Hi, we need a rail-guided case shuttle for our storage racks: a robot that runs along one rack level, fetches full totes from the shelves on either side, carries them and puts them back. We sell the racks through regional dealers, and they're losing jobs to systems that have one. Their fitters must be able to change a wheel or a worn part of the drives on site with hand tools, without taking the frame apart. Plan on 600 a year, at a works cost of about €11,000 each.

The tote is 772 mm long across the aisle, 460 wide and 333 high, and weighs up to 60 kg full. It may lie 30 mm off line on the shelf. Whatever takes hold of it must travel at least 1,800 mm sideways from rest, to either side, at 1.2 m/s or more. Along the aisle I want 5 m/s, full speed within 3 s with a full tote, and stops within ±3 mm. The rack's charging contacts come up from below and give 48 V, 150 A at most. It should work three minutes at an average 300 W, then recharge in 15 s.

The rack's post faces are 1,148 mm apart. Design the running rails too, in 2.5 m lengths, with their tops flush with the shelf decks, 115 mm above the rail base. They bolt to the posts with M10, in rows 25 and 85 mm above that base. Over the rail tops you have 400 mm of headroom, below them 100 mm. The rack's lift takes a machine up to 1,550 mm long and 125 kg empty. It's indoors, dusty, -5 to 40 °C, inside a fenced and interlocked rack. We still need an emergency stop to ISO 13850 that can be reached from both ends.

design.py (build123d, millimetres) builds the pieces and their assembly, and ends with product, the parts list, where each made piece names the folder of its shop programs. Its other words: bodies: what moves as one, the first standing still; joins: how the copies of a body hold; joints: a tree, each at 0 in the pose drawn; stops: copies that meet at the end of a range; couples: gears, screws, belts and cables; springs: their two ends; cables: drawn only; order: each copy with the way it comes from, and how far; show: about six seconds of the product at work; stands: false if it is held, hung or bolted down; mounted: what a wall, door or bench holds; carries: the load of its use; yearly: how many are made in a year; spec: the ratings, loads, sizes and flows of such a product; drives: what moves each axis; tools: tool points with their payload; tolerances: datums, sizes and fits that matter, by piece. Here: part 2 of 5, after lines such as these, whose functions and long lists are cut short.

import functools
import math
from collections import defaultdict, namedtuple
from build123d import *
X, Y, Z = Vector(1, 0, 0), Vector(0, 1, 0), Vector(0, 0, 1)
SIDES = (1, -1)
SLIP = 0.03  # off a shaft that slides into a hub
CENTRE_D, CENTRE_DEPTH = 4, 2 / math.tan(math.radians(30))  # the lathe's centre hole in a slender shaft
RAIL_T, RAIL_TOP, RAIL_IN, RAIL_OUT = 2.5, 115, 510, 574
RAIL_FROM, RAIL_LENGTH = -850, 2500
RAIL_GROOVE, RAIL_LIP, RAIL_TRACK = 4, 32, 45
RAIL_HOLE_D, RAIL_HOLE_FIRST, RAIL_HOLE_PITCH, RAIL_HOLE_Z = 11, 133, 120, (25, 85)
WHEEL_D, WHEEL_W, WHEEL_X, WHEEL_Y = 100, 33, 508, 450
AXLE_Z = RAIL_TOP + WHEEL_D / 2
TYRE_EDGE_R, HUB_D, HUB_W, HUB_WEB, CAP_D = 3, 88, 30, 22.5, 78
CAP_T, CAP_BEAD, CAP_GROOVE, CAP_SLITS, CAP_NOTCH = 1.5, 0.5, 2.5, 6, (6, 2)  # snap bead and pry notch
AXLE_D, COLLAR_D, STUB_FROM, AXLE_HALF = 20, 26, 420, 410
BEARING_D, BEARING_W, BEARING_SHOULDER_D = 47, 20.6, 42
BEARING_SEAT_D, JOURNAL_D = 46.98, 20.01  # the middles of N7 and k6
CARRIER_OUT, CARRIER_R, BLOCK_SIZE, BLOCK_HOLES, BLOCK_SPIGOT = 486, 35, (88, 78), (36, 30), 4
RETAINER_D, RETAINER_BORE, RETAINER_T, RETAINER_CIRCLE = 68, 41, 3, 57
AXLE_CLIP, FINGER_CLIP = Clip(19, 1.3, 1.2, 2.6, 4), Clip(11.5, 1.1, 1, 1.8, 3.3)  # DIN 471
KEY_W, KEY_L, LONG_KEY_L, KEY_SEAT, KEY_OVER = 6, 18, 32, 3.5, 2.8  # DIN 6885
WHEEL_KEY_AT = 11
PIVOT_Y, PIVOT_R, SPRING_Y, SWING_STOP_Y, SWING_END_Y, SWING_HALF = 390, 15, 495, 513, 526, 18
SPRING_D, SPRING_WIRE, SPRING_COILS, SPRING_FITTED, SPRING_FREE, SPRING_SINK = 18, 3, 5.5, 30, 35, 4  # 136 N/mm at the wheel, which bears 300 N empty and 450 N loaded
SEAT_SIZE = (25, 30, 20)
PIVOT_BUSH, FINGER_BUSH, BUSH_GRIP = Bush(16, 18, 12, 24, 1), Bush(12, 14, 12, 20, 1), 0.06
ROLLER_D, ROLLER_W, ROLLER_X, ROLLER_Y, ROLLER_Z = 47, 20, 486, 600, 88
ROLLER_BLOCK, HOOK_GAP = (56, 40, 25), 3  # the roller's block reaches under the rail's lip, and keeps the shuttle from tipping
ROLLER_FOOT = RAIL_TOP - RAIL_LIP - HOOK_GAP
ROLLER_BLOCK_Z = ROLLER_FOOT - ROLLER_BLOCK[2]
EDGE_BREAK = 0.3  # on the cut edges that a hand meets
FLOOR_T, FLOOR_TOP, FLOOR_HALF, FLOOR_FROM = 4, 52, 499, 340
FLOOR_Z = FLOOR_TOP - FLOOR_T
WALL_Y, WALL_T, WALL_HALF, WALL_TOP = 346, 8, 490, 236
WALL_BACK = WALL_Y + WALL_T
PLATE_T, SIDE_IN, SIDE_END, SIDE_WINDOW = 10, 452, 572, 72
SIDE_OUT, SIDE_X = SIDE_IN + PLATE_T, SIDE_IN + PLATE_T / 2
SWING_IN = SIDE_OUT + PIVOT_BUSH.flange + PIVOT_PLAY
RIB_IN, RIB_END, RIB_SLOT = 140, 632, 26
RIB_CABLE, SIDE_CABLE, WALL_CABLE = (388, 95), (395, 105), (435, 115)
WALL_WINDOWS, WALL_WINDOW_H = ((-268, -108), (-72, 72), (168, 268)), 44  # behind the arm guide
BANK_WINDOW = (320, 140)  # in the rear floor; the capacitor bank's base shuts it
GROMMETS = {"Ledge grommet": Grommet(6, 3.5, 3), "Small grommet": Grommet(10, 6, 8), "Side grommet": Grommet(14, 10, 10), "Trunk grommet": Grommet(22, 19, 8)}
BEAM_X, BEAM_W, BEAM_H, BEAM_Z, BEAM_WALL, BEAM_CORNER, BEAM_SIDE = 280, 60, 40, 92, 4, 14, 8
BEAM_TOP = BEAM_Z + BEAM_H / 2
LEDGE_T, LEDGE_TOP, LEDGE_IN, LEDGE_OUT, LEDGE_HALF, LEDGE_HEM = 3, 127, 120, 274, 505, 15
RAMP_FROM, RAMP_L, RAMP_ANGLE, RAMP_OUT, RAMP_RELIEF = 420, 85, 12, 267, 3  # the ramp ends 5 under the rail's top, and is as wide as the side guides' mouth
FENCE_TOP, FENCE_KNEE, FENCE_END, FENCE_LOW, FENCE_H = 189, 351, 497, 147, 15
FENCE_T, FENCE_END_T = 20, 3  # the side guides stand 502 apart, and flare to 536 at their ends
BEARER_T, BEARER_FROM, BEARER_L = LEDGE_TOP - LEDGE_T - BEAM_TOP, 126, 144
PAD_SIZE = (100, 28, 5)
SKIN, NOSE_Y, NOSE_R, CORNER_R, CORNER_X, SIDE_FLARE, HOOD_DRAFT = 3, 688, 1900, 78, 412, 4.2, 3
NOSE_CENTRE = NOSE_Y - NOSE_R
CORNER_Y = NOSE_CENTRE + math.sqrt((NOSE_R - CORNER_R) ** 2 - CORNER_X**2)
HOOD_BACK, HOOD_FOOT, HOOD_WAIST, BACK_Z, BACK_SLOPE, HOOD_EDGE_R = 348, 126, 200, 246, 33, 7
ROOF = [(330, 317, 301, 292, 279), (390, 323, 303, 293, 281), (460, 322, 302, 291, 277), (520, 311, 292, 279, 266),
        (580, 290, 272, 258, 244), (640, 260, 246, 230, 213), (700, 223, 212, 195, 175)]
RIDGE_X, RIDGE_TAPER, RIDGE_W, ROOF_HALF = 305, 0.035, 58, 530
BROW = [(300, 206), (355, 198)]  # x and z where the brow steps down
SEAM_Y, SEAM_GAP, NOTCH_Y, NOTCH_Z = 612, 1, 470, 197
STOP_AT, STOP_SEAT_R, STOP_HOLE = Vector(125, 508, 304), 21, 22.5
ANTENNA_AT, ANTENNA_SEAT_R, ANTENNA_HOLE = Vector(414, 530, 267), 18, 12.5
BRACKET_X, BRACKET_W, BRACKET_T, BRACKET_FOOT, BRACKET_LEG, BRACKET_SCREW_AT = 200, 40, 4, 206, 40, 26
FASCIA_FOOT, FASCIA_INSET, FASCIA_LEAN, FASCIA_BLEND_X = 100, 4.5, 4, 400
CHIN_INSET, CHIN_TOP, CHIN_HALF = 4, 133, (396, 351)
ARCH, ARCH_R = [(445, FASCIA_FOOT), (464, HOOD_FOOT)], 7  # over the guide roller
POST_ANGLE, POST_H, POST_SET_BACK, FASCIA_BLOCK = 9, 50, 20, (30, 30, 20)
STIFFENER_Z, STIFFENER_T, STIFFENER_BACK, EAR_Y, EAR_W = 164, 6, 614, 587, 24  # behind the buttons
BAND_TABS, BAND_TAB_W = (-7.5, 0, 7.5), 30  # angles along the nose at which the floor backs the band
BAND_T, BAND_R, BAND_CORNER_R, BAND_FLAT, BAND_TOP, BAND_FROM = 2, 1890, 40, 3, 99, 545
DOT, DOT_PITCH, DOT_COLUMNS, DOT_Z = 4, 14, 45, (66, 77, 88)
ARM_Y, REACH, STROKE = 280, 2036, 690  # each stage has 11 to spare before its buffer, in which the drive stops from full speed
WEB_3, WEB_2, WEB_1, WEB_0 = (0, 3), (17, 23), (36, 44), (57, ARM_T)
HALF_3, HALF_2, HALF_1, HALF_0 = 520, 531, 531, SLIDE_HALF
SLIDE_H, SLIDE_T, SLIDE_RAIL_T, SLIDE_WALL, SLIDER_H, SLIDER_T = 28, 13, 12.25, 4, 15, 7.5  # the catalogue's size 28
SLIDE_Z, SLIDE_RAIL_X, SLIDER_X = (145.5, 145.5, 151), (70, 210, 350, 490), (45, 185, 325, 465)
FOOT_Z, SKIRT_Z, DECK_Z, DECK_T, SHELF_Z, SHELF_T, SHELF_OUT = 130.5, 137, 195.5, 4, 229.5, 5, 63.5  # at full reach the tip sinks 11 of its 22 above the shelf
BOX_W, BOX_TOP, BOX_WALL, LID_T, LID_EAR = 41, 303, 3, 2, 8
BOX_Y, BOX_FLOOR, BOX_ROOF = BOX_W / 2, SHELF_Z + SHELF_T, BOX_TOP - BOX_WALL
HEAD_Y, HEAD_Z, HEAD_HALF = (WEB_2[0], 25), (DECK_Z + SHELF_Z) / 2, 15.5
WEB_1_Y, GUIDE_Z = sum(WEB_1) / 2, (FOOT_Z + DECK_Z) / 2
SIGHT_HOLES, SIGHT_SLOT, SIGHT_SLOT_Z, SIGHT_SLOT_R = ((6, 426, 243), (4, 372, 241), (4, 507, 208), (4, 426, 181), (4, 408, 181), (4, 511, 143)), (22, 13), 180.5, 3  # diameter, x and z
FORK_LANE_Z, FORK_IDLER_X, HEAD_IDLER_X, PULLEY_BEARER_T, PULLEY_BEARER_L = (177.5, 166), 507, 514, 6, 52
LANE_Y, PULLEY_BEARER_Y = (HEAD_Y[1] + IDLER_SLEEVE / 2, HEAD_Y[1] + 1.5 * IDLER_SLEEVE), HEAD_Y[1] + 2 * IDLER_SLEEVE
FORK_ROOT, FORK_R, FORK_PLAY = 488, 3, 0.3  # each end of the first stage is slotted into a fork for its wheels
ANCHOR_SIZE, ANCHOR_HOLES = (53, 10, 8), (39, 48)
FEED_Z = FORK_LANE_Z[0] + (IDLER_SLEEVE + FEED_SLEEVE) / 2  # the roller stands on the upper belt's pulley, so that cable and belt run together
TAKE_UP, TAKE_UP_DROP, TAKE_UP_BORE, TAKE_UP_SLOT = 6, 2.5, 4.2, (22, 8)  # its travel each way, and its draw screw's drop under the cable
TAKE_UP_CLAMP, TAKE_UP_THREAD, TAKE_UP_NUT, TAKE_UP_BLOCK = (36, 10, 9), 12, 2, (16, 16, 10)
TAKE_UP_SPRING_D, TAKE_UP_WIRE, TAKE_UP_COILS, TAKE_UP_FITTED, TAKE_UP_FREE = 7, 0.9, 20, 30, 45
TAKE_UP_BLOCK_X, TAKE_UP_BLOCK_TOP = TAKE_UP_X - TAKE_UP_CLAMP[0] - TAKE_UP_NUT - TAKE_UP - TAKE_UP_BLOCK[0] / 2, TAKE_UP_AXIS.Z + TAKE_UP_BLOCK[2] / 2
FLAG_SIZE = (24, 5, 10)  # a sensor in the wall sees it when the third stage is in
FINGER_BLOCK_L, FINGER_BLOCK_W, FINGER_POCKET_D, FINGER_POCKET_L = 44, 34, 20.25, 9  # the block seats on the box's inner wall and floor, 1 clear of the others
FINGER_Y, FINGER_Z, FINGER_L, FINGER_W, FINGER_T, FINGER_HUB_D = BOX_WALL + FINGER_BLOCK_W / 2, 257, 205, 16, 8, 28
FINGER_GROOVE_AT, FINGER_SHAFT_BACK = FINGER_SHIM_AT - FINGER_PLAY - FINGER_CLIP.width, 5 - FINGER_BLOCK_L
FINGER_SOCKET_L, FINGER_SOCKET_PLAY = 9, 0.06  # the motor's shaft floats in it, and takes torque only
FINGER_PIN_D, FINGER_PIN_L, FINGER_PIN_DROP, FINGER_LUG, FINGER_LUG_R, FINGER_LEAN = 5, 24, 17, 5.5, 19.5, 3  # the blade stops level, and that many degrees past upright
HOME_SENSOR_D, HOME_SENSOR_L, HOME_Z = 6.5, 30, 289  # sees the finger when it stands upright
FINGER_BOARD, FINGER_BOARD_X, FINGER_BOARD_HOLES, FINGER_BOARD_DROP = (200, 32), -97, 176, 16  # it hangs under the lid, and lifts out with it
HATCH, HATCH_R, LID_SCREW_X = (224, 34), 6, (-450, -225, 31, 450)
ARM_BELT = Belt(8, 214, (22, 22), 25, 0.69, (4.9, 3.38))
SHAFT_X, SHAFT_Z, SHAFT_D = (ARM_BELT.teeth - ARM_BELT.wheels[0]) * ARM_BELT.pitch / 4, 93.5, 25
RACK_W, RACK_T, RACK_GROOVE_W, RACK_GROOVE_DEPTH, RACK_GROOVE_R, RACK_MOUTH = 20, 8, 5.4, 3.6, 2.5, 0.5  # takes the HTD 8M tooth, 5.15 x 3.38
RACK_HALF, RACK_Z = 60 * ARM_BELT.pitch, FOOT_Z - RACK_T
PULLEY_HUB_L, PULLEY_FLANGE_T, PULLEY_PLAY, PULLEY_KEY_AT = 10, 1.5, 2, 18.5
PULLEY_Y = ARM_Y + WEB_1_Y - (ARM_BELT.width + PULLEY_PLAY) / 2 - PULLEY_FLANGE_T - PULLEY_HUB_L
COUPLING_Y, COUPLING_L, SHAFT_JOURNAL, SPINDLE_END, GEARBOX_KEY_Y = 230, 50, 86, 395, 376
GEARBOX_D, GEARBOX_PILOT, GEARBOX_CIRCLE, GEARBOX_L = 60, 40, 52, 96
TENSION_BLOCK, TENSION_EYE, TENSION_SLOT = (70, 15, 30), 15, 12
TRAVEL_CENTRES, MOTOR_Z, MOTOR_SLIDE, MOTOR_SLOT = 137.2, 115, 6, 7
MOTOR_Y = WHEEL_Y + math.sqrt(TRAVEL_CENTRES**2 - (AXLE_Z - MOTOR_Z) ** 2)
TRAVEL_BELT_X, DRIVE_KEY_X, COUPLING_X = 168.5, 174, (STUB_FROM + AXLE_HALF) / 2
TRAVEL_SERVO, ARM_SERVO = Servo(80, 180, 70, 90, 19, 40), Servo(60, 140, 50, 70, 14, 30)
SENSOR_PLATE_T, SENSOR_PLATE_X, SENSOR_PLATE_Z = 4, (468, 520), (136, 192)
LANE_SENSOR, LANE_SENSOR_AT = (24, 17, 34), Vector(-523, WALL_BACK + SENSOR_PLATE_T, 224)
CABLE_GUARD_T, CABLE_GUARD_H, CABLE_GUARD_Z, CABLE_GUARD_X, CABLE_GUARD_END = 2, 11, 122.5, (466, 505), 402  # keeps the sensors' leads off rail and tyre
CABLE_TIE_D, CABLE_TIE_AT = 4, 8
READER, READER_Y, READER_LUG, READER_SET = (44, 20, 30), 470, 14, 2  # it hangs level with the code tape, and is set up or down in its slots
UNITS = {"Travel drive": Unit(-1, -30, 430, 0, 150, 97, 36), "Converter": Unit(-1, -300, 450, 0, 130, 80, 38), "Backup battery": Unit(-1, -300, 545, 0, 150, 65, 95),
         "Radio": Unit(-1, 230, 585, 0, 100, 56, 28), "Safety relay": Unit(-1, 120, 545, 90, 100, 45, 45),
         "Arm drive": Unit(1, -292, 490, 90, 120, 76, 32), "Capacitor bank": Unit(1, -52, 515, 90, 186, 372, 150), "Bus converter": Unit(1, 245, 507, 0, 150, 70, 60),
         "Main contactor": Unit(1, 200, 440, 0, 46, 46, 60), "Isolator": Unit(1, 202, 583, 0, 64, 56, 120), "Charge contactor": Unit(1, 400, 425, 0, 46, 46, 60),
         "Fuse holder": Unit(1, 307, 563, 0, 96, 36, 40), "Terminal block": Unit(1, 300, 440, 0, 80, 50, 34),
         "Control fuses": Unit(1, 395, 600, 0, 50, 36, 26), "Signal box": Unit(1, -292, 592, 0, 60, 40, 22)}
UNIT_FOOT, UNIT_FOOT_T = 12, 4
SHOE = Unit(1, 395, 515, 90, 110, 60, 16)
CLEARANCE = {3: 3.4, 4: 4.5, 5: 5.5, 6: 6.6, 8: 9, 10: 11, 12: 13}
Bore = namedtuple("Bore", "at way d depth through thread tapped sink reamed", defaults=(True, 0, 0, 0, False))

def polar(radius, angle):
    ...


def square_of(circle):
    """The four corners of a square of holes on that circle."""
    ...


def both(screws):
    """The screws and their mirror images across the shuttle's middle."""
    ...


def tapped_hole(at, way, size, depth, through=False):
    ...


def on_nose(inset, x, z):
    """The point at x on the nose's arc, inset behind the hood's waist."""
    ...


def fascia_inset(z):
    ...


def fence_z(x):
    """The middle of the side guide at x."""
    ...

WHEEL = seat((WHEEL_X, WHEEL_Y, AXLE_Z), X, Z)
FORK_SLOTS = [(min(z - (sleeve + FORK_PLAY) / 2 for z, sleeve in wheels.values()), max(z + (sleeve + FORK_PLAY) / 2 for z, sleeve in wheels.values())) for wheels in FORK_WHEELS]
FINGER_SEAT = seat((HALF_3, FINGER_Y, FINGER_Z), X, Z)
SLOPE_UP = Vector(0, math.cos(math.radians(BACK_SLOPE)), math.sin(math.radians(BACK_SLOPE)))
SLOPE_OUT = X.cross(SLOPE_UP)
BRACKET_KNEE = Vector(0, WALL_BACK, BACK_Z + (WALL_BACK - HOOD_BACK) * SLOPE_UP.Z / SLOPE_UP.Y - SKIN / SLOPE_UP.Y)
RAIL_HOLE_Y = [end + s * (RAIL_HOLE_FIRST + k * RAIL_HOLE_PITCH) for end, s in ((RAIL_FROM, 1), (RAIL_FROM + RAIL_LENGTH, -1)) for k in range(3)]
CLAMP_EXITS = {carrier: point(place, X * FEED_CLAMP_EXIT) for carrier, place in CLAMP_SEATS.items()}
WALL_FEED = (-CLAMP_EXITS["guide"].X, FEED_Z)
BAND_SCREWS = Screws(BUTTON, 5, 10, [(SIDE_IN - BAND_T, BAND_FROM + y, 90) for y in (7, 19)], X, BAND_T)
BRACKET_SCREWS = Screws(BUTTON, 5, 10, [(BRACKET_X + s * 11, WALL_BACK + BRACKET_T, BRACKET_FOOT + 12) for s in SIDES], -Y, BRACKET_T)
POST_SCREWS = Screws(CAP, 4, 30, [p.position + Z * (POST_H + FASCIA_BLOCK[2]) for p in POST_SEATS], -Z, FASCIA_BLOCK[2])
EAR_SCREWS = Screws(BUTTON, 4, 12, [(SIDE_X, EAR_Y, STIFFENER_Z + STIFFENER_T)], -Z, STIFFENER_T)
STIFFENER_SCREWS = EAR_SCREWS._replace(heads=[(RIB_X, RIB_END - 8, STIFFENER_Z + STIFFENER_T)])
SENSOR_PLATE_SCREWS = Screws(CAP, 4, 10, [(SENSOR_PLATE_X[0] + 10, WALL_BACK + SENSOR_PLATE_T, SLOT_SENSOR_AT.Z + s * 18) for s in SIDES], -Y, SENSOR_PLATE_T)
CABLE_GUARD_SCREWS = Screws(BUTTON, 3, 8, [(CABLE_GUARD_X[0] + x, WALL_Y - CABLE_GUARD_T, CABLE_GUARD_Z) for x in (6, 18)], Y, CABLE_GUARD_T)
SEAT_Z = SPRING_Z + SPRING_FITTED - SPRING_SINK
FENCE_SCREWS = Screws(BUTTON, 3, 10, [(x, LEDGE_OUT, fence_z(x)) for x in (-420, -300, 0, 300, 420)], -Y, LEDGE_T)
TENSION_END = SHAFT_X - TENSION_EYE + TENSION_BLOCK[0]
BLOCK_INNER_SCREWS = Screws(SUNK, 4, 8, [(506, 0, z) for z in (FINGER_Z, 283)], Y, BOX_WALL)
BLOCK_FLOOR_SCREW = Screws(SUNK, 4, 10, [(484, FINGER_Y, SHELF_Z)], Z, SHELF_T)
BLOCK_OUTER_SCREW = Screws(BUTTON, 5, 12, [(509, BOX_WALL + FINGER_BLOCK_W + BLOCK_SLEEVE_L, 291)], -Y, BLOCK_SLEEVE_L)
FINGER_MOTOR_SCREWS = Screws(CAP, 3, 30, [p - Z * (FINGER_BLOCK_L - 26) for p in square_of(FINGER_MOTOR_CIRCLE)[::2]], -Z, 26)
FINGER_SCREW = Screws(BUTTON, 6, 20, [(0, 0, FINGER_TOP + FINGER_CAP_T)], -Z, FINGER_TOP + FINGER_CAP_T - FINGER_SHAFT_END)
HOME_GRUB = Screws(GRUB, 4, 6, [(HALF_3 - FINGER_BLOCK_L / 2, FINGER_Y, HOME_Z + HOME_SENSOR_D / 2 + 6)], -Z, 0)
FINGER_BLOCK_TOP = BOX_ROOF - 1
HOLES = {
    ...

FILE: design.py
    "Finger block": [*(h for s in (BLOCK_INNER_SCREWS, BLOCK_OUTER_SCREW) for side in (s, s.mirrored(1, -1).moved(Pos(0, 2 * FINGER_Y, 0))) for h in side.tap()), *BLOCK_FLOOR_SCREW.tap(),
                     Bore(Vector(HALF_3 - FINGER_BLOCK_L, FINGER_Y, FINGER_Z), X, FINGER_POCKET_D, FINGER_POCKET_L, False),
                     Bore(Vector(HALF_3 - FINGER_BLOCK_L + FINGER_POCKET_L, FINGER_Y, FINGER_Z), X, FINGER_BUSH.d, FINGER_BLOCK_L - FINGER_POCKET_L, reamed=True),
                     *(Bore(Vector(HALF_3, p.Y, p.Z), -X, 6, HALF_3 - p.X, False) for p in FINGER_MOTOR_SCREWS.moved(FINGER_SEAT).heads),
                     Bore(Vector(HALF_3, FINGER_Y, FINGER_Z - FINGER_PIN_DROP), -X, FINGER_PIN_D, FINGER_PIN_L / 2, False),
                     *FINGER_MOTOR_SCREWS.moved(FINGER_SEAT).clear(), Bore(Vector(HALF_3, FINGER_Y, HOME_Z), -X, HOME_SENSOR_D + 0.1, FINGER_BLOCK_L),
                     tapped_hole((HOME_GRUB.heads[0][0], FINGER_Y, FINGER_BLOCK_TOP), -Z, HOME_GRUB.size, FINGER_BLOCK_TOP - HOME_Z - 2, True)],
    "Finger shaft": [*FINGER_SCREW.tap(), Bore(Z * FINGER_SHAFT_BACK, Z, 5, FINGER_SOCKET_L + 3, False)],
}


# ---------------------------------------------------------------- features that many pieces have
FROM_BASE = (Align.CENTER, Align.CENTER, Align.MIN)
CUT = Mode.SUBTRACT


def block(x0, x1, y0, y1, z0, z1, mode=Mode.ADD):
    with Locations(((x0 + x1) / 2, (y0 + y1) / 2, (z0 + z1) / 2)):
        Box(abs(x1 - x0), abs(y1 - y0), abs(z1 - z0), mode=mode)


def rod(d, z0, z1, mode=Mode.ADD):
    with Locations((0, 0, (z0 + z1) / 2)):
        Cylinder(d / 2, abs(z1 - z0), mode=mode)


def area(x0, x1, y0, y1, mode=Mode.ADD):
    with Locations(((x0 + x1) / 2, (y0 + y1) / 2)):
        Rectangle(abs(x1 - x0), abs(y1 - y0), mode=mode)


def outline(*corners, mode=Mode.ADD):
    turn = sum(a[0] * b[1] - b[0] * a[1] for a, b in zip(corners, corners[1:] + corners[:1]))
    Polygon(*(corners if turn > 0 else corners[::-1]), align=None, mode=mode)


def across_y(y):
    """The sketch plane at that y, with x to the right and z up; extrude by a negative amount to go toward +y."""
    return Plane.XZ.offset(-y)


def turned(*corners):
    """The sketch of a round piece from (diameter, z) corners, to revolve about z."""
    with BuildSketch(Plane.XZ) as section:
        outline(*[(d / 2, z) for d, z in corners])
    return section.sketch


def bent(middle, t, radius):
    """The section of bent sheet along the corners of its middle line."""
    with BuildSketch() as section:
        with BuildLine():
            FilletPolyline(*middle, radius=radius + t / 2)
        trace(line_width=t)
    return section.sketch


def break_sheet_edges(sheet, t):
    """Chamfers the open part where the cut faces of a sheet, t thick, meet its two sides."""
    cut = sheet.faces().filter_by(GeomType.PLANE).filter_by(lambda face: 2 * face.area / face.outer_wire().length < t)
    chamfer(cut.edges().filter_by(lambda edge: abs(edge.length - t) > 0.01), EDGE_BREAK)


def drill(holes):
    """Cuts holes into the open part; threads are drawn at their major diameter."""
    alike = defaultdict(list)
    for hole in holes:
        alike[hole[2:]].append(Plane(hole.at, z_dir=hole.way))
    for sizes, planes in alike.items():
        hole = Bore(None, None, *sizes)
        with Locations(*planes):
            if hole.thread:
                Cylinder(hole.thread / 2, hole.tapped, align=FROM_BASE, mode=CUT)
            if hole.depth > hole.tapped:
                Cylinder(hole.d / 2, hole.depth, align=FROM_BASE, mode=CUT)
            if hole.sink:
                Cone(hole.sink / 2, hole.d / 2, (hole.sink - hole.d) / 2, align=FROM_BASE, mode=CUT)


def key_seat(at, length=KEY_L, d=AXLE_D):
    """The sketch of a key's seat on the +x side of a shaft along z."""
    with BuildSketch(Plane.YZ.offset(d / 2 - KEY_SEAT)) as slot:
        with Locations((0, at)):
            SlotOverall(length, KEY_W, rotation=90)
    return slot.sketch


def keyway(d, z0, z1):
    block(0, d / 2 + KEY_OVER, -KEY_W / 2, KEY_W / 2, z0, z1, CUT)


# ---------------------------------------------------------------- rails and end bodies
RAIL_LINE = [(RAIL_IN + RAIL_T / 2, RAIL_TOP - RAIL_LIP), (RAIL_IN + RAIL_T / 2, RAIL_TOP - RAIL_T / 2), (RAIL_IN + RAIL_TRACK, RAIL_TOP - RAIL_T / 2),
             *((RAIL_OUT - RAIL_T / 2 - deep * RAIL_GROOVE, z) for deep, z in ((0, 102), (0, 73), (1, 61), (1, 47), (0, 38), (0, 12))), (559, 0), (548, 13)]


def make_rail():
    with BuildPart() as rail:
        with BuildSketch(across_y(RAIL_FROM)):
            add(bent(RAIL_LINE, RAIL_T, RAIL_T))
        extrude(amount=-RAIL_LENGTH)
        drill([Bore(Vector(RAIL_OUT, y, z), -X, RAIL_HOLE_D, RAIL_T) for y in RAIL_HOLE_Y for z in RAIL_HOLE_Z])
    return rail.part


def make_wall(holes=True):
    with BuildPart() as wall:
        with BuildSketch(across_y(WALL_Y)) as plate:
            area(-WALL_HALF, WALL_HALF, FLOOR_TOP, WALL_TOP)
            fillet(plate.vertices().group_by(Axis.Y)[-1], 8)
            with Locations((-SHAFT_X, SHAFT_Z)):
                Circle(GEARBOX_PILOT / 2 + 0.15, mode=CUT)
            with Locations((SHAFT_X, SHAFT_Z)):
                SlotCenterToCenter(TENSION_SLOT, CLEARANCE[12], mode=CUT)
            with Locations((-60, 99)):
                SlotOverall(350, 48, mode=CUT)  # saves weight, and airs the electrics
            for x0, x1 in WALL_WINDOWS:
                with Locations(((x0 + x1) / 2, GUIDE_Z)):
                    SlotOverall(x1 - x0, WALL_WINDOW_H, mode=CUT)  # saves weight
            for grommet, (x, z) in (("Trunk grommet", (BEAM_X, BEAM_Z)), ("Small grommet", WALL_CABLE), ("Trunk grommet", WALL_FEED)):  # cable ways
                with Locations((x, z), (-x, z)):
                    Circle(GROMMETS[grommet].hole / 2, mode=CUT)
        extrude(amount=-WALL_T)
        drill(HOLES["Wall"] * holes)
    return wall.part


def make_side_plate(holes=True, stock=0):
    """stock: what the laser leaves for the mill on the butting edge and in the bore."""
    with BuildPart() as side:
        with BuildSketch(Plane.YZ.offset(SIDE_IN)) as plate:
            area(WALL_BACK - stock, SIDE_END, FLOOR_TOP, WALL_TOP)
            area(SIDE_END, ROLLER_Y + ROLLER_BLOCK[1] / 2 + 2, FLOOR_TOP, ROLLER_FOOT + 3)  # carries the guide roller
            area(SIDE_END, EAR_Y + 10, STIFFENER_Z - 24, STIFFENER_Z)  # carries the fascia
            fillet(plate.vertices().filter_by(lambda v: v.X > WHEEL_Y), 3)
            with Locations((WHEEL_Y, AXLE_Z)):
                Circle(SIDE_WINDOW / 2 - stock, mode=CUT)
            with Locations(SIDE_CABLE):
                Circle(GROMMETS["Side grommet"].hole / 2, mode=CUT)
            with Locations((485, 98)):
                SlotOverall(100, 36, mode=CUT)  # saves weight
        extrude(amount=PLATE_T)
        drill(HOLES["Side plate"] * holes)
    return side.part

def make_roller_block():
    length, wide, _ = ROLLER_BLOCK
    with BuildPart() as hook:
        block(SIDE_OUT, SIDE_OUT + length, ROLLER_Y - wide / 2, ROLLER_Y + wide / 2, ROLLER_BLOCK_Z, ROLLER_FOOT)
        drill(HOLES["Roller block"])
    return hook.part


def make_rib_plate(holes=True, stock=0):
    with BuildPart() as rib:
        with BuildSketch(Plane.YZ.offset(RIB_IN)) as plate:
            outline((WALL_BACK - stock, FLOOR_TOP), (RIB_END, FLOOR_TOP), (RIB_END, STIFFENER_Z), (STIFFENER_BACK - 6, STIFFENER_Z), (WHEEL_Y + 55, WALL_TOP), (WALL_BACK - stock, WALL_TOP))
            fillet(plate.vertices().filter_by(lambda v: v.X > WHEEL_Y and v.Y > MOTOR_Z), 3)
            with Locations((WHEEL_Y, WALL_TOP)):
                SlotCenterToCenter(2 * (WALL_TOP - AXLE_Z), RIB_SLOT, rotation=90, mode=CUT)  # the axle drops in from above
            with Locations((MOTOR_Y, MOTOR_Z)):
                SlotCenterToCenter(MOTOR_SLIDE, TRAVEL_SERVO.pilot + 0.4, mode=CUT)
                if holes:
                    with Locations(*square_of(TRAVEL_SERVO.circle)):
                        SlotCenterToCenter(MOTOR_SLIDE, MOTOR_SLOT, mode=CUT)  # the motor slides to tension its belt
            with Locations(RIB_CABLE):
                SlotOverall(44, 26, rotation=90, mode=CUT)
            with Locations((470, 100)):
                SlotOverall(100, 44, mode=CUT)  # saves weight
        extrude(amount=PLATE_T)
        drill(HOLES["Rib plate"] * holes)
    return rib.part


BAND_REACH = math.hypot(BAND_R - BAND_CORNER_R, BAND_FLAT)
BAND_ANGLE = math.degrees(math.asin((SIDE_IN - BAND_CORNER_R) / BAND_REACH) - math.atan2(BAND_FLAT, BAND_R - BAND_CORNER_R))
BAND_CORNER = Vector(SIDE_IN - BAND_CORNER_R, NOSE_CENTRE + math.sqrt(BAND_REACH**2 - (SIDE_IN - BAND_CORNER_R) ** 2))


def band_plan(inset, back):
    """The area inside the light band, from y = back to the nose."""
    nose = lambda angle: Vector(0, NOSE_CENTRE) + polar(BAND_R - inset, 90 - angle)
    corner = lambda angle: BAND_CORNER + polar(BAND_CORNER_R - inset, angle)
    with BuildSketch() as plan:
        with BuildLine() as edge:
            ThreePointArc(nose(-BAND_ANGLE), nose(0), nose(BAND_ANGLE))
            side = [Line(nose(BAND_ANGLE), corner(90 - BAND_ANGLE)), ThreePointArc(corner(90 - BAND_ANGLE), corner(45), corner(0)), Line(corner(0), (SIDE_IN - inset, back))]
            mirror(side, about=Plane.YZ)
            Line((SIDE_IN - inset, back), (inset - SIDE_IN, back))
        make_face()
    return plan.sketch


BAND_TAB_SEATS = [Pos(0, NOSE_CENTRE) * Rot(0, 0, angle) * Pos(0, BAND_R) for angle in BAND_TABS]


def floor(piece, finished):
    with BuildPart() as plate:
        with BuildSketch(Plane.XY.offset(FLOOR_Z)) as plan:
            area(-FLOOR_HALF, FLOOR_HALF, FLOOR_FROM, SIDE_END)
            fillet(plan.vertices(), 13)
            add(band_plan(0, BAND_FROM))
            with Locations(*BAND_TAB_SEATS):
                Rectangle(BAND_TAB_W + 2, 2 * (BAND_T + 0.4), mode=CUT)
            if piece == "Rear floor":
                with Locations((SHOE.x, SHOE.y)):
                    Circle(GROMMETS["Trunk grommet"].hole / 2, mode=CUT)
                with Locations((UNITS["Capacitor bank"].x, UNITS["Capacitor bank"].y)):
                    RectangleRounded(*BANK_WINDOW, 20, mode=CUT)  # saves weight, and cools the cells' base
            else:
                with Locations((FLOOR_HALF, READER_Y)):
                    RectangleRounded(2 * (FLOOR_HALF - SIDE_OUT + 1), READER[0] + 2 * UNIT_FOOT + 8, 3, mode=CUT)  # the code reader hangs here
        extrude(amount=FLOOR_T)
        if finished:
            chamfer(plate.faces().filter_by(Axis.Z).edges(), EDGE_BREAK)
            drill(HOLES[piece])
    return plate.part


def make_front_floor(finished=True):
    return floor("Front floor", finished)


def make_rear_floor(finished=True):
    return floor("Rear floor", finished)


DOT_ANGLES = [math.degrees((k - (DOT_COLUMNS - 1) / 2) * DOT_PITCH / BAND_R) for k in range(DOT_COLUMNS)]


def make_light_band():
    with BuildPart() as dot:
        Box(DOT, 3 * BAND_T, DOT)
        with BuildSketch(across_y(-EDGE_BREAK)):
            Rectangle(DOT, DOT)
        extrude(amount=-BAND_T, taper=-45)  # its broken edge, on the outside
    with BuildPart() as band:
        with BuildSketch() as plan:
            add(band_plan(0, BAND_FROM))
            add(band_plan(BAND_T, BAND_FROM - 1), mode=CUT)
        with BuildSketch(Plane.XY.offset(FLOOR_TOP)) as tabs:
            with Locations(*BAND_TAB_SEATS):
                Rectangle(BAND_TAB_W, 3 * BAND_T)
            add(plan.sketch, mode=Mode.INTERSECT)
        extrude(Pos(0, 0, FLOOR_TOP) * plan.sketch, amount=BAND_TOP - FLOOR_TOP, dir=Z)
        extrude(tabs.sketch, amount=FLOOR_T, dir=-Z)
        break_sheet_edges(band, BAND_T)
        with Locations(*[Pos(0, NOSE_CENTRE, z) * Rot(0, 0, angle) * Pos(0, BAND_R, 0) for angle in DOT_ANGLES for z in DOT_Z]):
            add(dot.part, mode=CUT)  # the light shines through these
        drill([h for s in both(BAND_SCREWS) for h in s.clear()])
    return band.part


BRACKET_LINE = [(WALL_BACK + BRACKET_T / 2, BRACKET_FOOT),
                (WALL_BACK + BRACKET_T / 2, BRACKET_KNEE.Z - BRACKET_T / 2 * math.tan(math.radians(90 - BACK_SLOPE) / 2)),
                tuple(BRACKET_KNEE + SLOPE_UP * BRACKET_LEG - SLOPE_OUT * BRACKET_T / 2)[1:]]


def make_hood_bracket():
    with BuildPart() as bracket:
        with BuildSketch(Plane.YZ.offset(BRACKET_X)):
            add(bent(BRACKET_LINE, BRACKET_T, BRACKET_T))
        extrude(amount=BRACKET_W / 2, both=True)
        drill(BRACKET_SCREWS.clear() + HOLES["Hood bracket"])
    return bracket.part


def make_sensor_plate(holes=True):
    with BuildPart() as bracket:
        with BuildSketch(across_y(WALL_BACK)) as plate:
            area(*SENSOR_PLATE_X, *SENSOR_PLATE_Z)
            fillet(plate.vertices(), 3)
        extrude(amount=-SENSOR_PLATE_T)
        drill(SENSOR_PLATE_SCREWS.clear() + HOLES["Sensor plate"] * holes)
    return bracket.part


def make_lane_sensor_plate(holes=True):
    with BuildPart() as bracket:
        with BuildSketch(across_y(WALL_BACK)) as plate:
            area(*(-x for x in SENSOR_PLATE_X), *SENSOR_PLATE_Z)
            area(LANE_SENSOR_AT.X - LANE_SENSOR[0] / 2, LANE_SENSOR_AT.X + LANE_SENSOR[0] / 2, SENSOR_PLATE_Z[1] - 16, LANE_SENSOR_AT.Z + LANE_SENSOR[2] / 2)
            fillet(plate.vertices(), 3)
        extrude(amount=-SENSOR_PLATE_T)
        drill(SENSOR_PLATE_SCREWS.mirrored(-1).clear() + HOLES["Lane sensor plate"] * holes)
    return bracket.part


CABLE_GUARD_LINE = [(CABLE_GUARD_X[0], WALL_Y - CABLE_GUARD_T / 2), (CABLE_GUARD_X[1], WALL_Y - CABLE_GUARD_T / 2), (CABLE_GUARD_X[1], CABLE_GUARD_END)]


def make_cable_guard():
    tie = Vector(CABLE_GUARD_X[1] - CABLE_GUARD_T / 2, CABLE_GUARD_END - CABLE_TIE_AT, CABLE_GUARD_Z)
    with BuildPart() as strip:
        with BuildSketch(Plane.XY.offset(CABLE_GUARD_Z)):
            add(bent(CABLE_GUARD_LINE, CABLE_GUARD_T, CABLE_GUARD_T))
        extrude(amount=CABLE_GUARD_H / 2, both=True)
        drill([*CABLE_GUARD_SCREWS.clear(), Bore(tie, X, CABLE_TIE_D, CABLE_GUARD_T)])
    return strip.part


# ---------------------------------------------------------------- covers
def hood_inset(z):
    return (z - HOOD_WAIST) * math.tan(math.radians(HOOD_DRAFT))


def hood_plan(inset, z, back):
    """The hood's outline at height z, inset behind its waist."""
    meet = math.degrees(math.atan2(CORNER_Y - NOSE_CENTRE, CORNER_X))
    corner = lambda angle, s: Vector(s * (CORNER_X + polar(CORNER_R - inset, angle).X), CORNER_Y + polar(CORNER_R - inset, angle).Y, z)
    wide = corner(SIDE_FLARE, 1).X + (corner(SIDE_FLARE, 1).Y - back) * math.tan(math.radians(SIDE_FLARE))
    with BuildLine() as plan:
        for s in SIDES:
            Line((s * wide, back, z), corner(SIDE_FLARE, s))
            ThreePointArc(corner(SIDE_FLARE, s), corner((SIDE_FLARE + meet) / 2, s), corner(meet, s))
        ThreePointArc(corner(meet, 1), (0, NOSE_Y - inset, z), corner(meet, -1))
        Line((wide, back, z), (-wide, back, z))
    return plan.wire()


def under_roof(inset):
    """All that lies under the roof: a crowned middle, a ridge on each side of it, and two lower shoulders."""
    sections = []
    for k, (y, *heights) in enumerate(ROOF):
        before, after = ROOF[max(k - 1, 0)], ROOF[min(k + 1, len(ROOF) - 1)]
        crown, ridge, foot, edge = [z - inset * math.hypot(1, (after[i] - before[i]) / (after[0] - before[0])) for i, z in enumerate(heights, 1)]
        x = RIDGE_X - (y - ROOF[1][0]) * RIDGE_TAPER
        half = [(x, ridge), (x + RIDGE_W, foot), (ROOF_HALF, edge), (ROOF_HALF, FLOOR_Z)]
        corners = [(u, y, z) for u, z in half] + [(-u, y, z) for u, z in half[::-1]]
        sections.append(Wire([*(Edge.make_line(a, b) for a, b in zip(corners, corners[1:])), Edge.make_three_point_arc(corners[-1], (0, y, crown), corners[0])]))
    return Solid.make_loft(sections)


def recess(radius, inset):
    """The sketch of a dished flat seat for a fitting on the roof."""
    with BuildSketch(Plane.XZ) as dish:
        grow = inset * math.tan(math.radians(22.5))
        outline((0, -inset), (radius + 2 + grow, -inset), (radius + 42 + grow + inset, 40), (0, 40))
        fillet(dish.vertices().sort_by_distance((radius, 0))[0], SKIN + inset)
    return dish.sketch


@functools.cache
def hood_form(inset, foot):
    """The solid under the hood's skin (inset 0) or under its inner face (inset SKIN), down to z = foot."""
    with BuildPart() as form:
        add(Solid.make_loft([hood_plan(inset + hood_inset(z), z, ROOF[0][0] + 5) for z in (foot, 340)], ruled=True))
        add(under_roof(inset), mode=Mode.INTERSECT)
        split(bisect_by=Plane(Vector(0, HOOD_BACK, BACK_Z) - SLOPE_OUT * inset, z_dir=SLOPE_OUT), keep=Keep.BOTTOM)
        faces = form.faces()

        def crease(edge):
            one, other = [face.normal_at(edge @ 0.5) for face in faces if any(edge.is_same(e) for e in face.edges())]
            return one.get_angle(other) > 20

        fillet([e for e in form.edges() if e.bounding_box().min.Z > HOOD_WAIST + 5 and e.center().Y > WALL_Y and crease(e)], HOOD_EDGE_R - inset)
        for at, radius in ((STOP_AT, STOP_SEAT_R), (ANTENNA_AT, ANTENNA_SEAT_R)):
            revolve(Pos(at) * recess(radius, inset), Axis(at, Z), mode=CUT)
    return form.part


def under_brow(drop):
    """The sketch, seen along y, of all that lies under the brow."""
    half = [*((x, z - drop) for x, z in BROW), (ROOF_HALF, BROW[1][1] - drop), (ROOF_HALF, 0)]
    with BuildSketch() as opening:
        outline(*half, *[(-x, z) for x, z in half[::-1]])
    return opening.sketch


def make_hood():
    with BuildPart() as hood:
        add(hood_form(0, HOOD_FOOT))
        add(hood_form(SKIN, HOOD_FOOT - 10), mode=CUT)
        block(-ROOF_HALF, ROOF_HALF, 0, HOOD_BACK, 0, 400, CUT)
        block(-ROOF_HALF, ROOF_HALF, 0, NOTCH_Y, 0, NOTCH_Z, CUT)  # clears the axles and the sensors
        with BuildSketch(across_y(SEAM_Y)):
            add(under_brow(0))
        extrude(amount=-100, mode=CUT)  # the opening for the fascia
        drill(HOLES["Hood"])
    return hood.part


def fascia_plan(inset, z, back):
    """The fascia's outline at height z: set back under the brow, and running out flush with the hood's sides."""
    start = on_nose(fascia_inset(z), FASCIA_BLEND_X, z)
    flush = Vector(CORNER_X + math.sqrt((CORNER_R - hood_inset(z)) ** 2 - (back - CORNER_Y) ** 2), back, z)
    blend = Edge.make_tangent_arc(start, Vector(start.Y - NOSE_CENTRE, -start.X, 0), flush)
    right = [blend @ u + (blend.arc_center - blend @ u).normalized() * inset for u in (0, 0.5, 1)]
    left = [Vector(-p.X, p.Y, z) for p in right]
    return Wire([Edge.make_three_point_arc(left[0], (0, NOSE_Y - fascia_inset(z) - inset, z), right[0]), Edge.make_three_point_arc(*right),
                 Edge.make_line(right[2], left[2]), Edge.make_three_point_arc(*left)])


@functools.cache
def fascia_form(inset, margin):
    """The solid behind the fascia's skin (inset 0) or behind its inner face (inset SKIN), margin higher and lower than the fascia."""
    face, bevel, foot = NOSE_R - CHIN_INSET - inset, inset * math.tan(math.radians(22.5)), FASCIA_FOOT - margin
    with BuildPart() as chin:
        with BuildSketch(Plane.YZ.rotated((0, 0, -16))):
            outline((face - 16, foot - 2), (face, foot - 2), (face, CHIN_TOP - bevel), (face - 16, CHIN_TOP - bevel + 16))
        revolve(axis=Axis.Z, revolution_arc=32)
        for s in SIDES:
            low, high = (on_nose(CHIN_INSET, s * x, z) - Y * NOSE_CENTRE for x, z in zip(CHIN_HALF, (FASCIA_FOOT, CHIN_TOP)))
            out = Vector(low.X, low.Y).normalized()
            flank = (out.cross(high - low).normalized() * s + out).normalized()
            split(bisect_by=Plane(low - flank * inset, z_dir=flank), keep=Keep.BOTTOM)
    with BuildPart() as form:
        add(Solid.make_loft([fascia_plan(inset, z, SEAM_Y - 4) for z in (foot, BROW[0][1] + margin)], ruled=True))
        add(Pos(0, NOSE_CENTRE, 0) * chin.part)
    return form.part


def fascia_outline():
    """The sketch of the fascia seen along y."""
    with BuildSketch() as front:
        add(under_brow(SEAM_GAP))
        half = [*ARCH, (ROOF_HALF, HOOD_FOOT), (ROOF_HALF, 0)]
        outline(*half, *[(-x, z) for x, z in half[::-1]], mode=CUT)
        fillet(front.vertices().filter_by(lambda v: abs(abs(v.X) - ARCH[1][0]) < 0.01), ARCH_R)
    return front.sketch


def fascia_shell(piece):
    with BuildPart() as fascia:
        add(fascia_form(0, 5))
        add(fascia_form(SKIN, 10), mode=CUT)
        with BuildSketch(across_y(SEAM_Y + SEAM_GAP)):
            add(fascia_outline())
        extrude(amount=-100, mode=Mode.INTERSECT)
        drill(HOLES[piece])
    return fascia.part


def make_rear_fascia():
    return fascia_shell("Rear fascia")


def make_front_fascia():
    return fascia_shell("Front fascia")


def make_fascia_block():
    width, length, height = FASCIA_BLOCK
    with BuildPart() as lug:
        block(-width / 2, width / 2, POST_SET_BACK - 0.1 - length, POST_SET_BACK - 0.1, 0, height)
        drill(HOLES["Fascia block"])
    return lug.part


def make_fascia_stiffener():
    nose = [on_nose(fascia_inset(STIFFENER_Z) + SKIN + 0.05, x, 0) for x in (-FASCIA_BLEND_X, 0, FASCIA_BLEND_X)]
    ear = [(SIDE_X + EAR_W / 2, EAR_Y + 9), (SIDE_X + EAR_W / 2, EAR_Y - 9), (SIDE_X - EAR_W / 2, EAR_Y - 9), (FASCIA_BLEND_X - 15, STIFFENER_BACK)]
    with BuildPart() as stiffener:
        with BuildSketch(Plane.XY.offset(STIFFENER_Z)):
            with BuildLine():
                ThreePointArc(*nose)
                Polyline(nose[2], *ear, *[(-x, y) for x, y in ear[::-1]], nose[0])
            make_face()
            with Locations(*[tuple(screws.heads[0])[:2] for screws in (*both(EAR_SCREWS), *both(STIFFENER_SCREWS))]):
                SlotOverall(8, CLEARANCE[EAR_SCREWS.size], mode=CUT)  # it grows with heat
            with Locations(*[tuple(head)[:2] for head in POST_SCREWS.heads]):
                Circle(6, mode=CUT)  # lets a driver reach the posts
        extrude(amount=STIFFENER_T, dir=Z)
    return stiffener.part


# ---------------------------------------------------------------- bay
def beam_section():
    with BuildSketch() as section:
        Rectangle(BEAM_W, BEAM_H)
        Rectangle(BEAM_W - 2 * BEAM_SIDE, BEAM_H - 2 * BEAM_CORNER, mode=CUT)
        Rectangle(BEAM_W - 2 * BEAM_CORNER, BEAM_H - 2 * BEAM_WALL, mode=CUT)
        fillet(section.vertices(), 2)
    return section.sketch


def make_bay_beam():
    with BuildPart() as beam:
        with BuildSketch(Plane.XZ):
            with Locations((0, BEAM_Z)):
                add(beam_section())
        extrude(amount=WALL_Y, both=True)
        drill(HOLES["Bay beam"])
    return beam.part


def make_bearer():
    with BuildPart() as bearer:
        block(BEAM_X - BEAM_W / 2, BEAM_X + BEAM_W / 2, BEARER_FROM, BEARER_FROM + BEARER_L, BEAM_TOP, BEAM_TOP + BEARER_T)
        drill(HOLES["Bearer"])
    return bearer.part


LEDGE_Z = LEDGE_TOP - LEDGE_T / 2
LEDGE_LINE = [(LEDGE_IN + LEDGE_T / 2, LEDGE_TOP - LEDGE_HEM), (LEDGE_IN + LEDGE_T / 2, LEDGE_Z), (LEDGE_OUT - LEDGE_T / 2, LEDGE_Z), (LEDGE_OUT - LEDGE_T / 2, FENCE_TOP)]
RAMP_ROOT, RAMP_IN = RAMP_FROM - 2 * RAMP_RELIEF, LEDGE_IN + 3 * LEDGE_T
RAMP_LINE = [(RAMP_ROOT, LEDGE_Z), (RAMP_FROM, LEDGE_Z), tuple(Vector(RAMP_FROM, LEDGE_Z) + polar(RAMP_L, -RAMP_ANGLE))[:2]]
FENCE_SLOT, FENCE_FOOT, FENCE_FACE = 8, LEDGE_TOP + LEDGE_T + 1, LEDGE_OUT - LEDGE_T - FENCE_T


def make_ledge():
    with BuildPart() as ledge:
        with BuildSketch(Plane.YZ):
            add(bent(LEDGE_LINE, LEDGE_T, LEDGE_T))
        extrude(amount=LEDGE_HALF)
        block(RAMP_ROOT, LEDGE_HALF, LEDGE_IN, LEDGE_OUT, 0, FENCE_FOOT, CUT)  # the fence stands free beside the ramp
        with BuildSketch(across_y(RAMP_IN)):
            add(bent(RAMP_LINE, LEDGE_T, LEDGE_T))
        extrude(amount=RAMP_IN - RAMP_OUT)  # leads the tote on from the shelf
        with BuildSketch(across_y(LEDGE_OUT)):
            outline((FENCE_KNEE, FENCE_TOP), (LEDGE_HALF, fence_z(LEDGE_HALF) + FENCE_H / 2), (LEDGE_HALF, FENCE_TOP))
        extrude(amount=LEDGE_T, mode=CUT)
        mirror(about=Plane.YZ)
        break_sheet_edges(ledge, LEDGE_T)
        with BuildSketch(across_y(LEDGE_OUT)):
            with Locations(*[(x, z) for x, _, z in FENCE_SCREWS.heads]):
                SlotOverall(FENCE_SLOT, CLEARANCE[FENCE_SCREWS.size])  # the side guide grows with heat
        extrude(amount=LEDGE_T, mode=CUT)
        drill(HOLES["Ledge"])
    return ledge.part


def make_side_guide(holes=True):
    top = [(-FENCE_END, FENCE_LOW), (-FENCE_KNEE, FENCE_TOP), (FENCE_KNEE, FENCE_TOP), (FENCE_END, FENCE_LOW)]
    with BuildPart() as guide:
        with BuildSketch(across_y(LEDGE_OUT - LEDGE_T)) as strip:
            outline(*top, *[(x, z - FENCE_H) for x, z in top[::-1]])
            fillet(strip.vertices(), 3)
        extrude(amount=FENCE_T)
        if holes:
            with BuildSketch():
                for s in SIDES:
                    outline((s * FENCE_KNEE, FENCE_FACE), (s * FENCE_END, FENCE_FACE), (s * FENCE_END, FENCE_FACE + FENCE_T - FENCE_END_T))
            extrude(amount=FENCE_TOP, mode=CUT)  # the flare that centres a tote
            drill(HOLES["Side guide"])
    return guide.part


def make_belt_pad(holes=True):
    with BuildPart() as pad:
        with BuildSketch(Plane.XY.offset(BEAM_TOP)):
            with Locations((BEAM_X, ARM_Y + WEB_1_Y)):
                RectangleRounded(*PAD_SIZE[:2], 4)
        extrude(amount=PAD_SIZE[2])
        drill(HOLES["Belt pad"] * holes)
    return pad.part


def make_tension_block():
    length, thick, high = TENSION_BLOCK
    with BuildPart() as nut:
        block(TENSION_END - length, TENSION_END, WALL_BACK, WALL_BACK + thick, SHAFT_Z - high / 2, SHAFT_Z + high / 2)
        drill(HOLES["Tension block"])
    return nut.part


SHAFT_BODY = PULLEY_Y + COUPLING_Y - 2
CROSS_SHAFT = [(SHAFT_D - 2, -SHAFT_BODY), (SHAFT_D, 1 - SHAFT_BODY), (SHAFT_D, -0.5), (SHAFT_D - 1, 0), (AXLE_D - SLIP, 0),
               (AXLE_D - SLIP, SHAFT_JOURNAL - 1), (AXLE_D - SLIP - 2, SHAFT_JOURNAL)]
SPINDLE_SPAN, SPINDLE_KEYS = (COUPLING_Y + 2 - PULLEY_Y, SPINDLE_END - PULLEY_Y), (PULLEY_KEY_AT, GEARBOX_KEY_Y - PULLEY_Y)


def make_cross_shaft():
    with BuildPart() as shaft:
        revolve(turned((0, -SHAFT_BODY), *CROSS_SHAFT, (CENTRE_D, SHAFT_JOURNAL), (0, SHAFT_JOURNAL - CENTRE_DEPTH)), Axis.Z)
        extrude(key_seat(PULLEY_KEY_AT, LONG_KEY_L), amount=KEY_W, mode=CUT)
    return shaft.part


def make_spindle():
    with BuildPart() as spindle:
        rod(AXLE_D, *SPINDLE_SPAN)
        chamfer(spindle.edges().filter_by(GeomType.CIRCLE), 1)
        for at in SPINDLE_KEYS:
            extrude(key_seat(at, LONG_KEY_L), amount=KEY_W, mode=CUT)
    return spindle.part


# ---------------------------------------------------------------- running gear; round pieces are built about z, from the wheel's inner face
HUB_GROOVE_D = CAP_D + 2 * CAP_BEAD + 1.4


def make_wheel_hub():
    with BuildPart() as hub:
        revolve(turned((AXLE_D + 1, 0), (HUB_D, 0), (HUB_D, HUB_W), (CAP_D + 1.6, HUB_W), (CAP_D, HUB_W - 0.8), (CAP_D, HUB_WEB + CAP_GROOVE),
                       (HUB_GROOVE_D, HUB_WEB + CAP_GROOVE), (HUB_GROOVE_D, HUB_WEB), (AXLE_D, HUB_WEB), (AXLE_D, 0.5)), Axis.Z)
        keyway(AXLE_D, 0, HUB_WEB)
        drill(HOLES["Wheel hub"])
    return hub.part


def make_tyre():
    with BuildPart() as tyre:
        with BuildSketch(Plane.XZ) as section:
            outline((HUB_D / 2, 0), (WHEEL_D / 2, 0), (WHEEL_D / 2, WHEEL_W), (CAP_D / 2 + 0.8, WHEEL_W), (CAP_D / 2 + 0.8, HUB_W), (HUB_D / 2, HUB_W))
            fillet(section.vertices().group_by(Axis.X)[-1], TYRE_EDGE_R)
        revolve(axis=Axis.Z)
    return tyre.part


CAP_SKIRT, CAP_TOP, CAP_BEAD_TOP = CAP_D - 0.2, WHEEL_W + 0.4, HUB_WEB + 1.6
# The bead slopes on both sides, so that the cap can be prised off to reach the wheel's screw
CAP_OUTSIDE = [(CAP_SKIRT, HUB_WEB), (CAP_D + 2 * CAP_BEAD - 0.1, HUB_WEB + 1), (CAP_D + 2 * CAP_BEAD, CAP_BEAD_TOP), (CAP_SKIRT, HUB_WEB + CAP_GROOVE + 0.1),
               (CAP_SKIRT - 0.3, CAP_TOP - 0.6), (CAP_SKIRT - 1.5, CAP_TOP), (0, CAP_TOP)]
CAP_INSIDE = [(0, CAP_TOP - CAP_T), (CAP_SKIRT - 2.8, CAP_TOP - CAP_T), (CAP_SKIRT - 2.4, HUB_WEB)]


def cap_hollow():
    """The sketch of the room inside the cap."""
    with BuildSketch(Plane.XZ) as hollow:
        outline((0, HUB_WEB), *[(d / 2, z) for d, z in CAP_INSIDE])
        fillet(hollow.vertices().group_by(Axis.Y)[-1].sort_by(Axis.X)[-1], 0.6)
    return hollow.sketch


def cap_gaps():
    """What parts the cap's skirt into springy tabs."""
    with BuildPart() as gaps:
        with BuildSketch(Plane.XY.offset(HUB_WEB)):
            with PolarLocations(CAP_D / 2, CAP_SLITS):
                Rectangle(10, 24)
        extrude(amount=HUB_W - HUB_WEB, taper=4)
    return gaps.part


def make_hub_cap():
    with BuildPart() as cap:
        revolve(turned((0, HUB_WEB), *CAP_OUTSIDE), Axis.Z)
        revolve(cap_hollow(), Axis.Z, mode=CUT)
        add(cap_gaps(), mode=CUT)
        with BuildSketch(Plane.XY.offset(CAP_TOP)):
            with Locations((CAP_SKIRT / 2, 0)):
                Rectangle(2 * CAP_NOTCH[1], CAP_NOTCH[0])
        extrude(amount=HUB_W - CAP_TOP, taper=2, mode=CUT)  # takes a screwdriver's blade
    return cap.part


STUB_IN, STUB_OUT, COLLAR_AT = STUB_FROM - WHEEL_X, HUB_WEB - 0.5, CARRIER_OUT - WHEEL_X
BEARING_AT = COLLAR_AT - BEARING_W
STUB_INNER = [(AXLE_D - SLIP - 2, STUB_IN), (AXLE_D - SLIP, STUB_IN + 1), (AXLE_D - SLIP, BEARING_AT - AXLE_CLIP.width), (AXLE_CLIP.groove, BEARING_AT - AXLE_CLIP.width),
              (AXLE_CLIP.groove, BEARING_AT), (JOURNAL_D, BEARING_AT), (JOURNAL_D, COLLAR_AT), (COLLAR_D - 1, COLLAR_AT), (COLLAR_D, COLLAR_AT + 0.5)]
STUB_OUTER = [(COLLAR_D, -0.5), (COLLAR_D - 1, 0), (AXLE_D - SLIP, 0), (AXLE_D - SLIP, STUB_OUT - 1), (AXLE_D - SLIP - 2, STUB_OUT)]


def make_stub_axle():
    with BuildPart() as stub:
        revolve(turned((0, STUB_IN + CENTRE_DEPTH), (CENTRE_D, STUB_IN), *STUB_INNER, *STUB_OUTER, (0, STUB_OUT)), Axis.Z)
        extrude(key_seat(WHEEL_KEY_AT), amount=KEY_W, mode=CUT)
        drill(HOLES["Stub axle"])
    return stub.part


def make_drive_axle():
    with BuildPart() as axle:
        rod(AXLE_D, -AXLE_HALF, AXLE_HALF)
        chamfer(axle.edges().filter_by(GeomType.CIRCLE), 1)
        extrude(key_seat(DRIVE_KEY_X, LONG_KEY_L), amount=KEY_W, mode=CUT)
    return axle.part


def bearing_seat():
    """The sketch of the wheel bearing's seat, with its shoulder and lead-in."""
    return WHEEL * turned((0, STUB_IN), (BEARING_SHOULDER_D, STUB_IN), (BEARING_SHOULDER_D, BEARING_AT), (BEARING_SEAT_D, BEARING_AT),
                          (BEARING_SEAT_D, COLLAR_AT - 0.5), (BEARING_SEAT_D + 1, COLLAR_AT), (0, COLLAR_AT))


def axle_block_outline():
    with BuildSketch() as side:
        with Locations((WHEEL_Y, AXLE_Z)):
            RectangleRounded(*BLOCK_SIZE, 8)
    return side.sketch


SPIGOT_D = SIDE_WINDOW - 2 * SLIP


def make_axle_block():
    with BuildPart() as housing:
        extrude(Plane.YZ.offset(SIDE_OUT) * axle_block_outline(), amount=CARRIER_OUT - SIDE_OUT, dir=X)
        with BuildSketch(Plane.YZ.offset(SIDE_OUT)):
            with Locations((WHEEL_Y, AXLE_Z)):
                Circle(SPIGOT_D / 2)
        extrude(amount=-BLOCK_SPIGOT)  # centres it in the side plate's bore
        chamfer(housing.faces().sort_by(Axis.X)[0].edges(), 0.5)
        revolve(bearing_seat(), Axis(WHEEL.position, X), mode=CUT)
        drill(HOLES["Axle block"])
    return housing.part


def swing_arm_outline():
    lean = math.degrees(math.asin((CARRIER_R - PIVOT_R) / (WHEEL_Y - PIVOT_Y)))
    pivot, axle = Vector(PIVOT_Y, AXLE_Z), Vector(WHEEL_Y, AXLE_Z)
    with BuildSketch() as side:
        for centre, radius in ((pivot, PIVOT_R), (axle, CARRIER_R)):
            with Locations(centre):
                Circle(radius)
        outline(*[tuple(centre + polar(radius, s * (90 + lean)))[:2] for centre, radius, s in ((pivot, PIVOT_R, 1), (axle, CARRIER_R, 1), (axle, CARRIER_R, -1), (pivot, PIVOT_R, -1))])
        area(WHEEL_Y, SWING_END_Y, AXLE_Z - SWING_HALF, AXLE_Z + SWING_HALF)
        fillet(side.vertices().filter_by(lambda v: abs(abs(v.Y - AXLE_Z) - SWING_HALF) < 0.01), 7)
    return side.sketch


def make_swing_arm():
    with BuildPart() as arm:
        extrude(Plane.YZ.offset(SWING_IN) * swing_arm_outline(), amount=CARRIER_OUT - SWING_IN, dir=X)
        revolve(bearing_seat(), Axis(WHEEL.position, X), mode=CUT)
        drill(HOLES["Swing arm"])
    return arm.part


def make_retainer():
    with BuildPart() as ring:
        with BuildSketch(Plane.YZ.offset(CARRIER_OUT)):
            with Locations((WHEEL_Y, AXLE_Z)):
                Circle(RETAINER_D / 2)
                Circle(RETAINER_BORE / 2, mode=CUT)
        extrude(amount=RETAINER_T)
        drill(HOLES["Retainer"])
    return ring.part


def make_spring():
    with BuildPart() as spring:
        rod(SPRING_D, 0, SPRING_FITTED)
        rod(SPRING_D - 2 * SPRING_WIRE, 0, SPRING_FITTED, CUT)
    return spring.part


def make_spring_seat():
    deep, wide, high = SEAT_SIZE
    with BuildPart() as abutment:
        block(SIDE_OUT, SIDE_OUT + deep, SPRING_Y - wide / 2, SPRING_Y + wide / 2, SEAT_Z, SEAT_Z + high)
        drill(HOLES["Spring seat"])
    return abutment.part


# ---------------------------------------------------------------- arms
def arm_guide_section():
    with BuildSketch() as section:
        area(*WEB_0, FOOT_Z, DECK_Z)
        fillet(section.vertices(), 0.4)
    return section.sketch


def first_stage_section():
    with BuildSketch() as section:
        area(*WEB_1, FOOT_Z, DECK_Z)
        area(LANE_Y[0] - ANCHOR_SIZE[1] / 2, LANE_Y[1] + ANCHOR_SIZE[1] / 2, DECK_Z - DECK_T, DECK_Z)  # the deck for the belt anchors
        fillet(section.vertices(), 0.4)
    return section.sketch

def second_stage_section():
    with BuildSketch() as section:
        area(*WEB_2, SKIRT_Z, HEAD_Z)
        area(*HEAD_Y, HEAD_Z - HEAD_HALF, HEAD_Z + HEAD_HALF)
        fillet(section.vertices(), 0.4)
    return section.sketch


def third_stage_section():
    with BuildSketch() as section:
        area(*WEB_3, SKIRT_Z, BOX_TOP)
        area(0, WEB_2[0] - SLIDE_T, SKIRT_Z, SLIDE_Z[2] + SLIDER_H / 2 + 1)  # the seat of its slider
        area(0, BOX_W, SHELF_Z, BOX_TOP)
        area(0, SHELF_OUT, SHELF_Z, BOX_FLOOR)
        area(BOX_WALL, BOX_W - BOX_WALL, BOX_FLOOR, BOX_ROOF, CUT)  # room for the finger drives
        fillet(section.vertices(), 0.4)
    return section.sketch


def extruded(piece, section, half, edge_break=0):
    with BuildPart() as profile:
        extrude(Plane.YZ.offset(-half) * section, amount=2 * half, dir=X)
        if edge_break:
            chamfer(profile.faces().filter_by(Axis.X).edges(), edge_break)
        drill(HOLES[piece])
    return profile.part


def make_arm_guide():
    with BuildPart() as guide:
        add(extruded("Arm guide", arm_guide_section(), HALF_0))
        with BuildSketch(across_y(WEB_0[1])):
            with Locations((CLAMP_EXITS["guide"].X, FEED_Z)):
                SlotOverall(*TAKE_UP_SLOT)
        extrude(amount=WEB_0[1] - WEB_0[0], mode=CUT)  # the flat cable's tail floats in it
    return guide.part


def make_first_stage():
    with BuildPart() as stage:
        add(extruded("First stage", first_stage_section(), HALF_1, EDGE_BREAK))
        with BuildSketch(across_y(WEB_1[1])):
            for s, (low, high) in zip(SIDES, FORK_SLOTS):
                with Locations((s * HALF_1, (low + high) / 2)):
                    RectangleRounded(2 * (HALF_1 - FORK_ROOT), high - low, FORK_R)
        extrude(amount=WEB_1[1] - WEB_1[0], mode=CUT)
    return stage.part


def make_second_stage():
    return extruded("Second stage", second_stage_section(), HALF_2, EDGE_BREAK)


def make_third_stage():
    with BuildPart() as stage:
        add(extruded("Third stage", third_stage_section(), HALF_3, EDGE_BREAK))
        with BuildSketch(Plane.XY.offset(BOX_ROOF)):
            with Locations((FINGER_BOARD_X, BOX_Y)):
                RectangleRounded(*HATCH, HATCH_R)
        extrude(amount=BOX_WALL, mode=CUT)  # the finger board drops in here
        with BuildSketch(across_y(WEB_3[1])):
            with Locations(*[(s * HALF_3, SIGHT_SLOT_Z) for s in SIDES]):
                RectangleRounded(2 * SIGHT_SLOT[0], SIGHT_SLOT[1], SIGHT_SLOT_R)
        extrude(amount=BOX_WALL, mode=CUT)
    return stage.part


def make_lid(holes=True):
    with BuildPart() as lid:
        with BuildSketch(Plane.XY.offset(BOX_TOP)) as plan:
            area(-HALF_3, HALF_3, 0, BOX_W)
            area(-HALF_3 - LID_EAR, HALF_3 + LID_EAR, BOX_W - LID_EAR, BOX_W)  # an ear at each end, beside the upright finger
            fillet(plan.vertices(), 2)
        extrude(amount=LID_T)
        drill(HOLES["Lid"] * holes)
    return lid.part


def make_home_flag():
    length, thick, high = FLAG_SIZE
    with BuildPart() as flag:
        block(-length / 2, length / 2, SHELF_OUT - thick, SHELF_OUT, SHELF_Z - high, SHELF_Z)
        drill(HOLES["Home flag"])
    return flag.part


RACK_GROOVES = 2 * RACK_HALF // ARM_BELT.pitch + 1  # each end lies in the middle of a groove, and so clears the belt's next tooth


def make_rack():
    with BuildPart() as rack:
        with BuildSketch(across_y(WEB_1_Y + RACK_W / 2)):
            area(-RACK_HALF, RACK_HALF, RACK_Z, FOOT_Z)
            with Locations((0, RACK_Z)):
                with GridLocations(ARM_BELT.pitch, 0, RACK_GROOVES, 1):
                    RectangleRounded(RACK_GROOVE_W, 2 * RACK_GROOVE_DEPTH, RACK_GROOVE_R, mode=CUT)
                    RegularPolygon(RACK_GROOVE_W / 2 + RACK_MOUTH, 4, mode=CUT)  # breaks the groove's mouth
        extrude(amount=RACK_W)
        drill(HOLES["Rack"])
    return rack.part


def make_take_up_block():
    length, high, thick = TAKE_UP_BLOCK
    with BuildPart() as abutment:
        block(TAKE_UP_BLOCK_X - length / 2, TAKE_UP_BLOCK_X + length / 2, WEB_0[0] - thick, WEB_0[0], TAKE_UP_BLOCK_TOP - high, TAKE_UP_BLOCK_TOP)
        drill(HOLES["Take-up block"])
    return abutment.part


def make_take_up_spring():
    with BuildPart() as spring:
        rod(TAKE_UP_SPRING_D, 0, TAKE_UP_FITTED)
        rod(TAKE_UP_SPRING_D - 2 * TAKE_UP_WIRE, 0, TAKE_UP_FITTED, CUT)
    return spring.part


def make_pulley_bearer(holes=True):
    with BuildPart() as bearer:
        with BuildSketch(across_y(PULLEY_BEARER_Y)) as plate:
            area(HALF_2 - PULLEY_BEARER_L, HALF_2, HEAD_Z - HEAD_HALF, HEAD_Z + HEAD_HALF)
            fillet(plate.vertices().group_by(Axis.X)[0], 4)
        extrude(amount=-PULLEY_BEARER_T)
        drill(HOLES["Pulley bearer"] * holes)
    return bearer.part
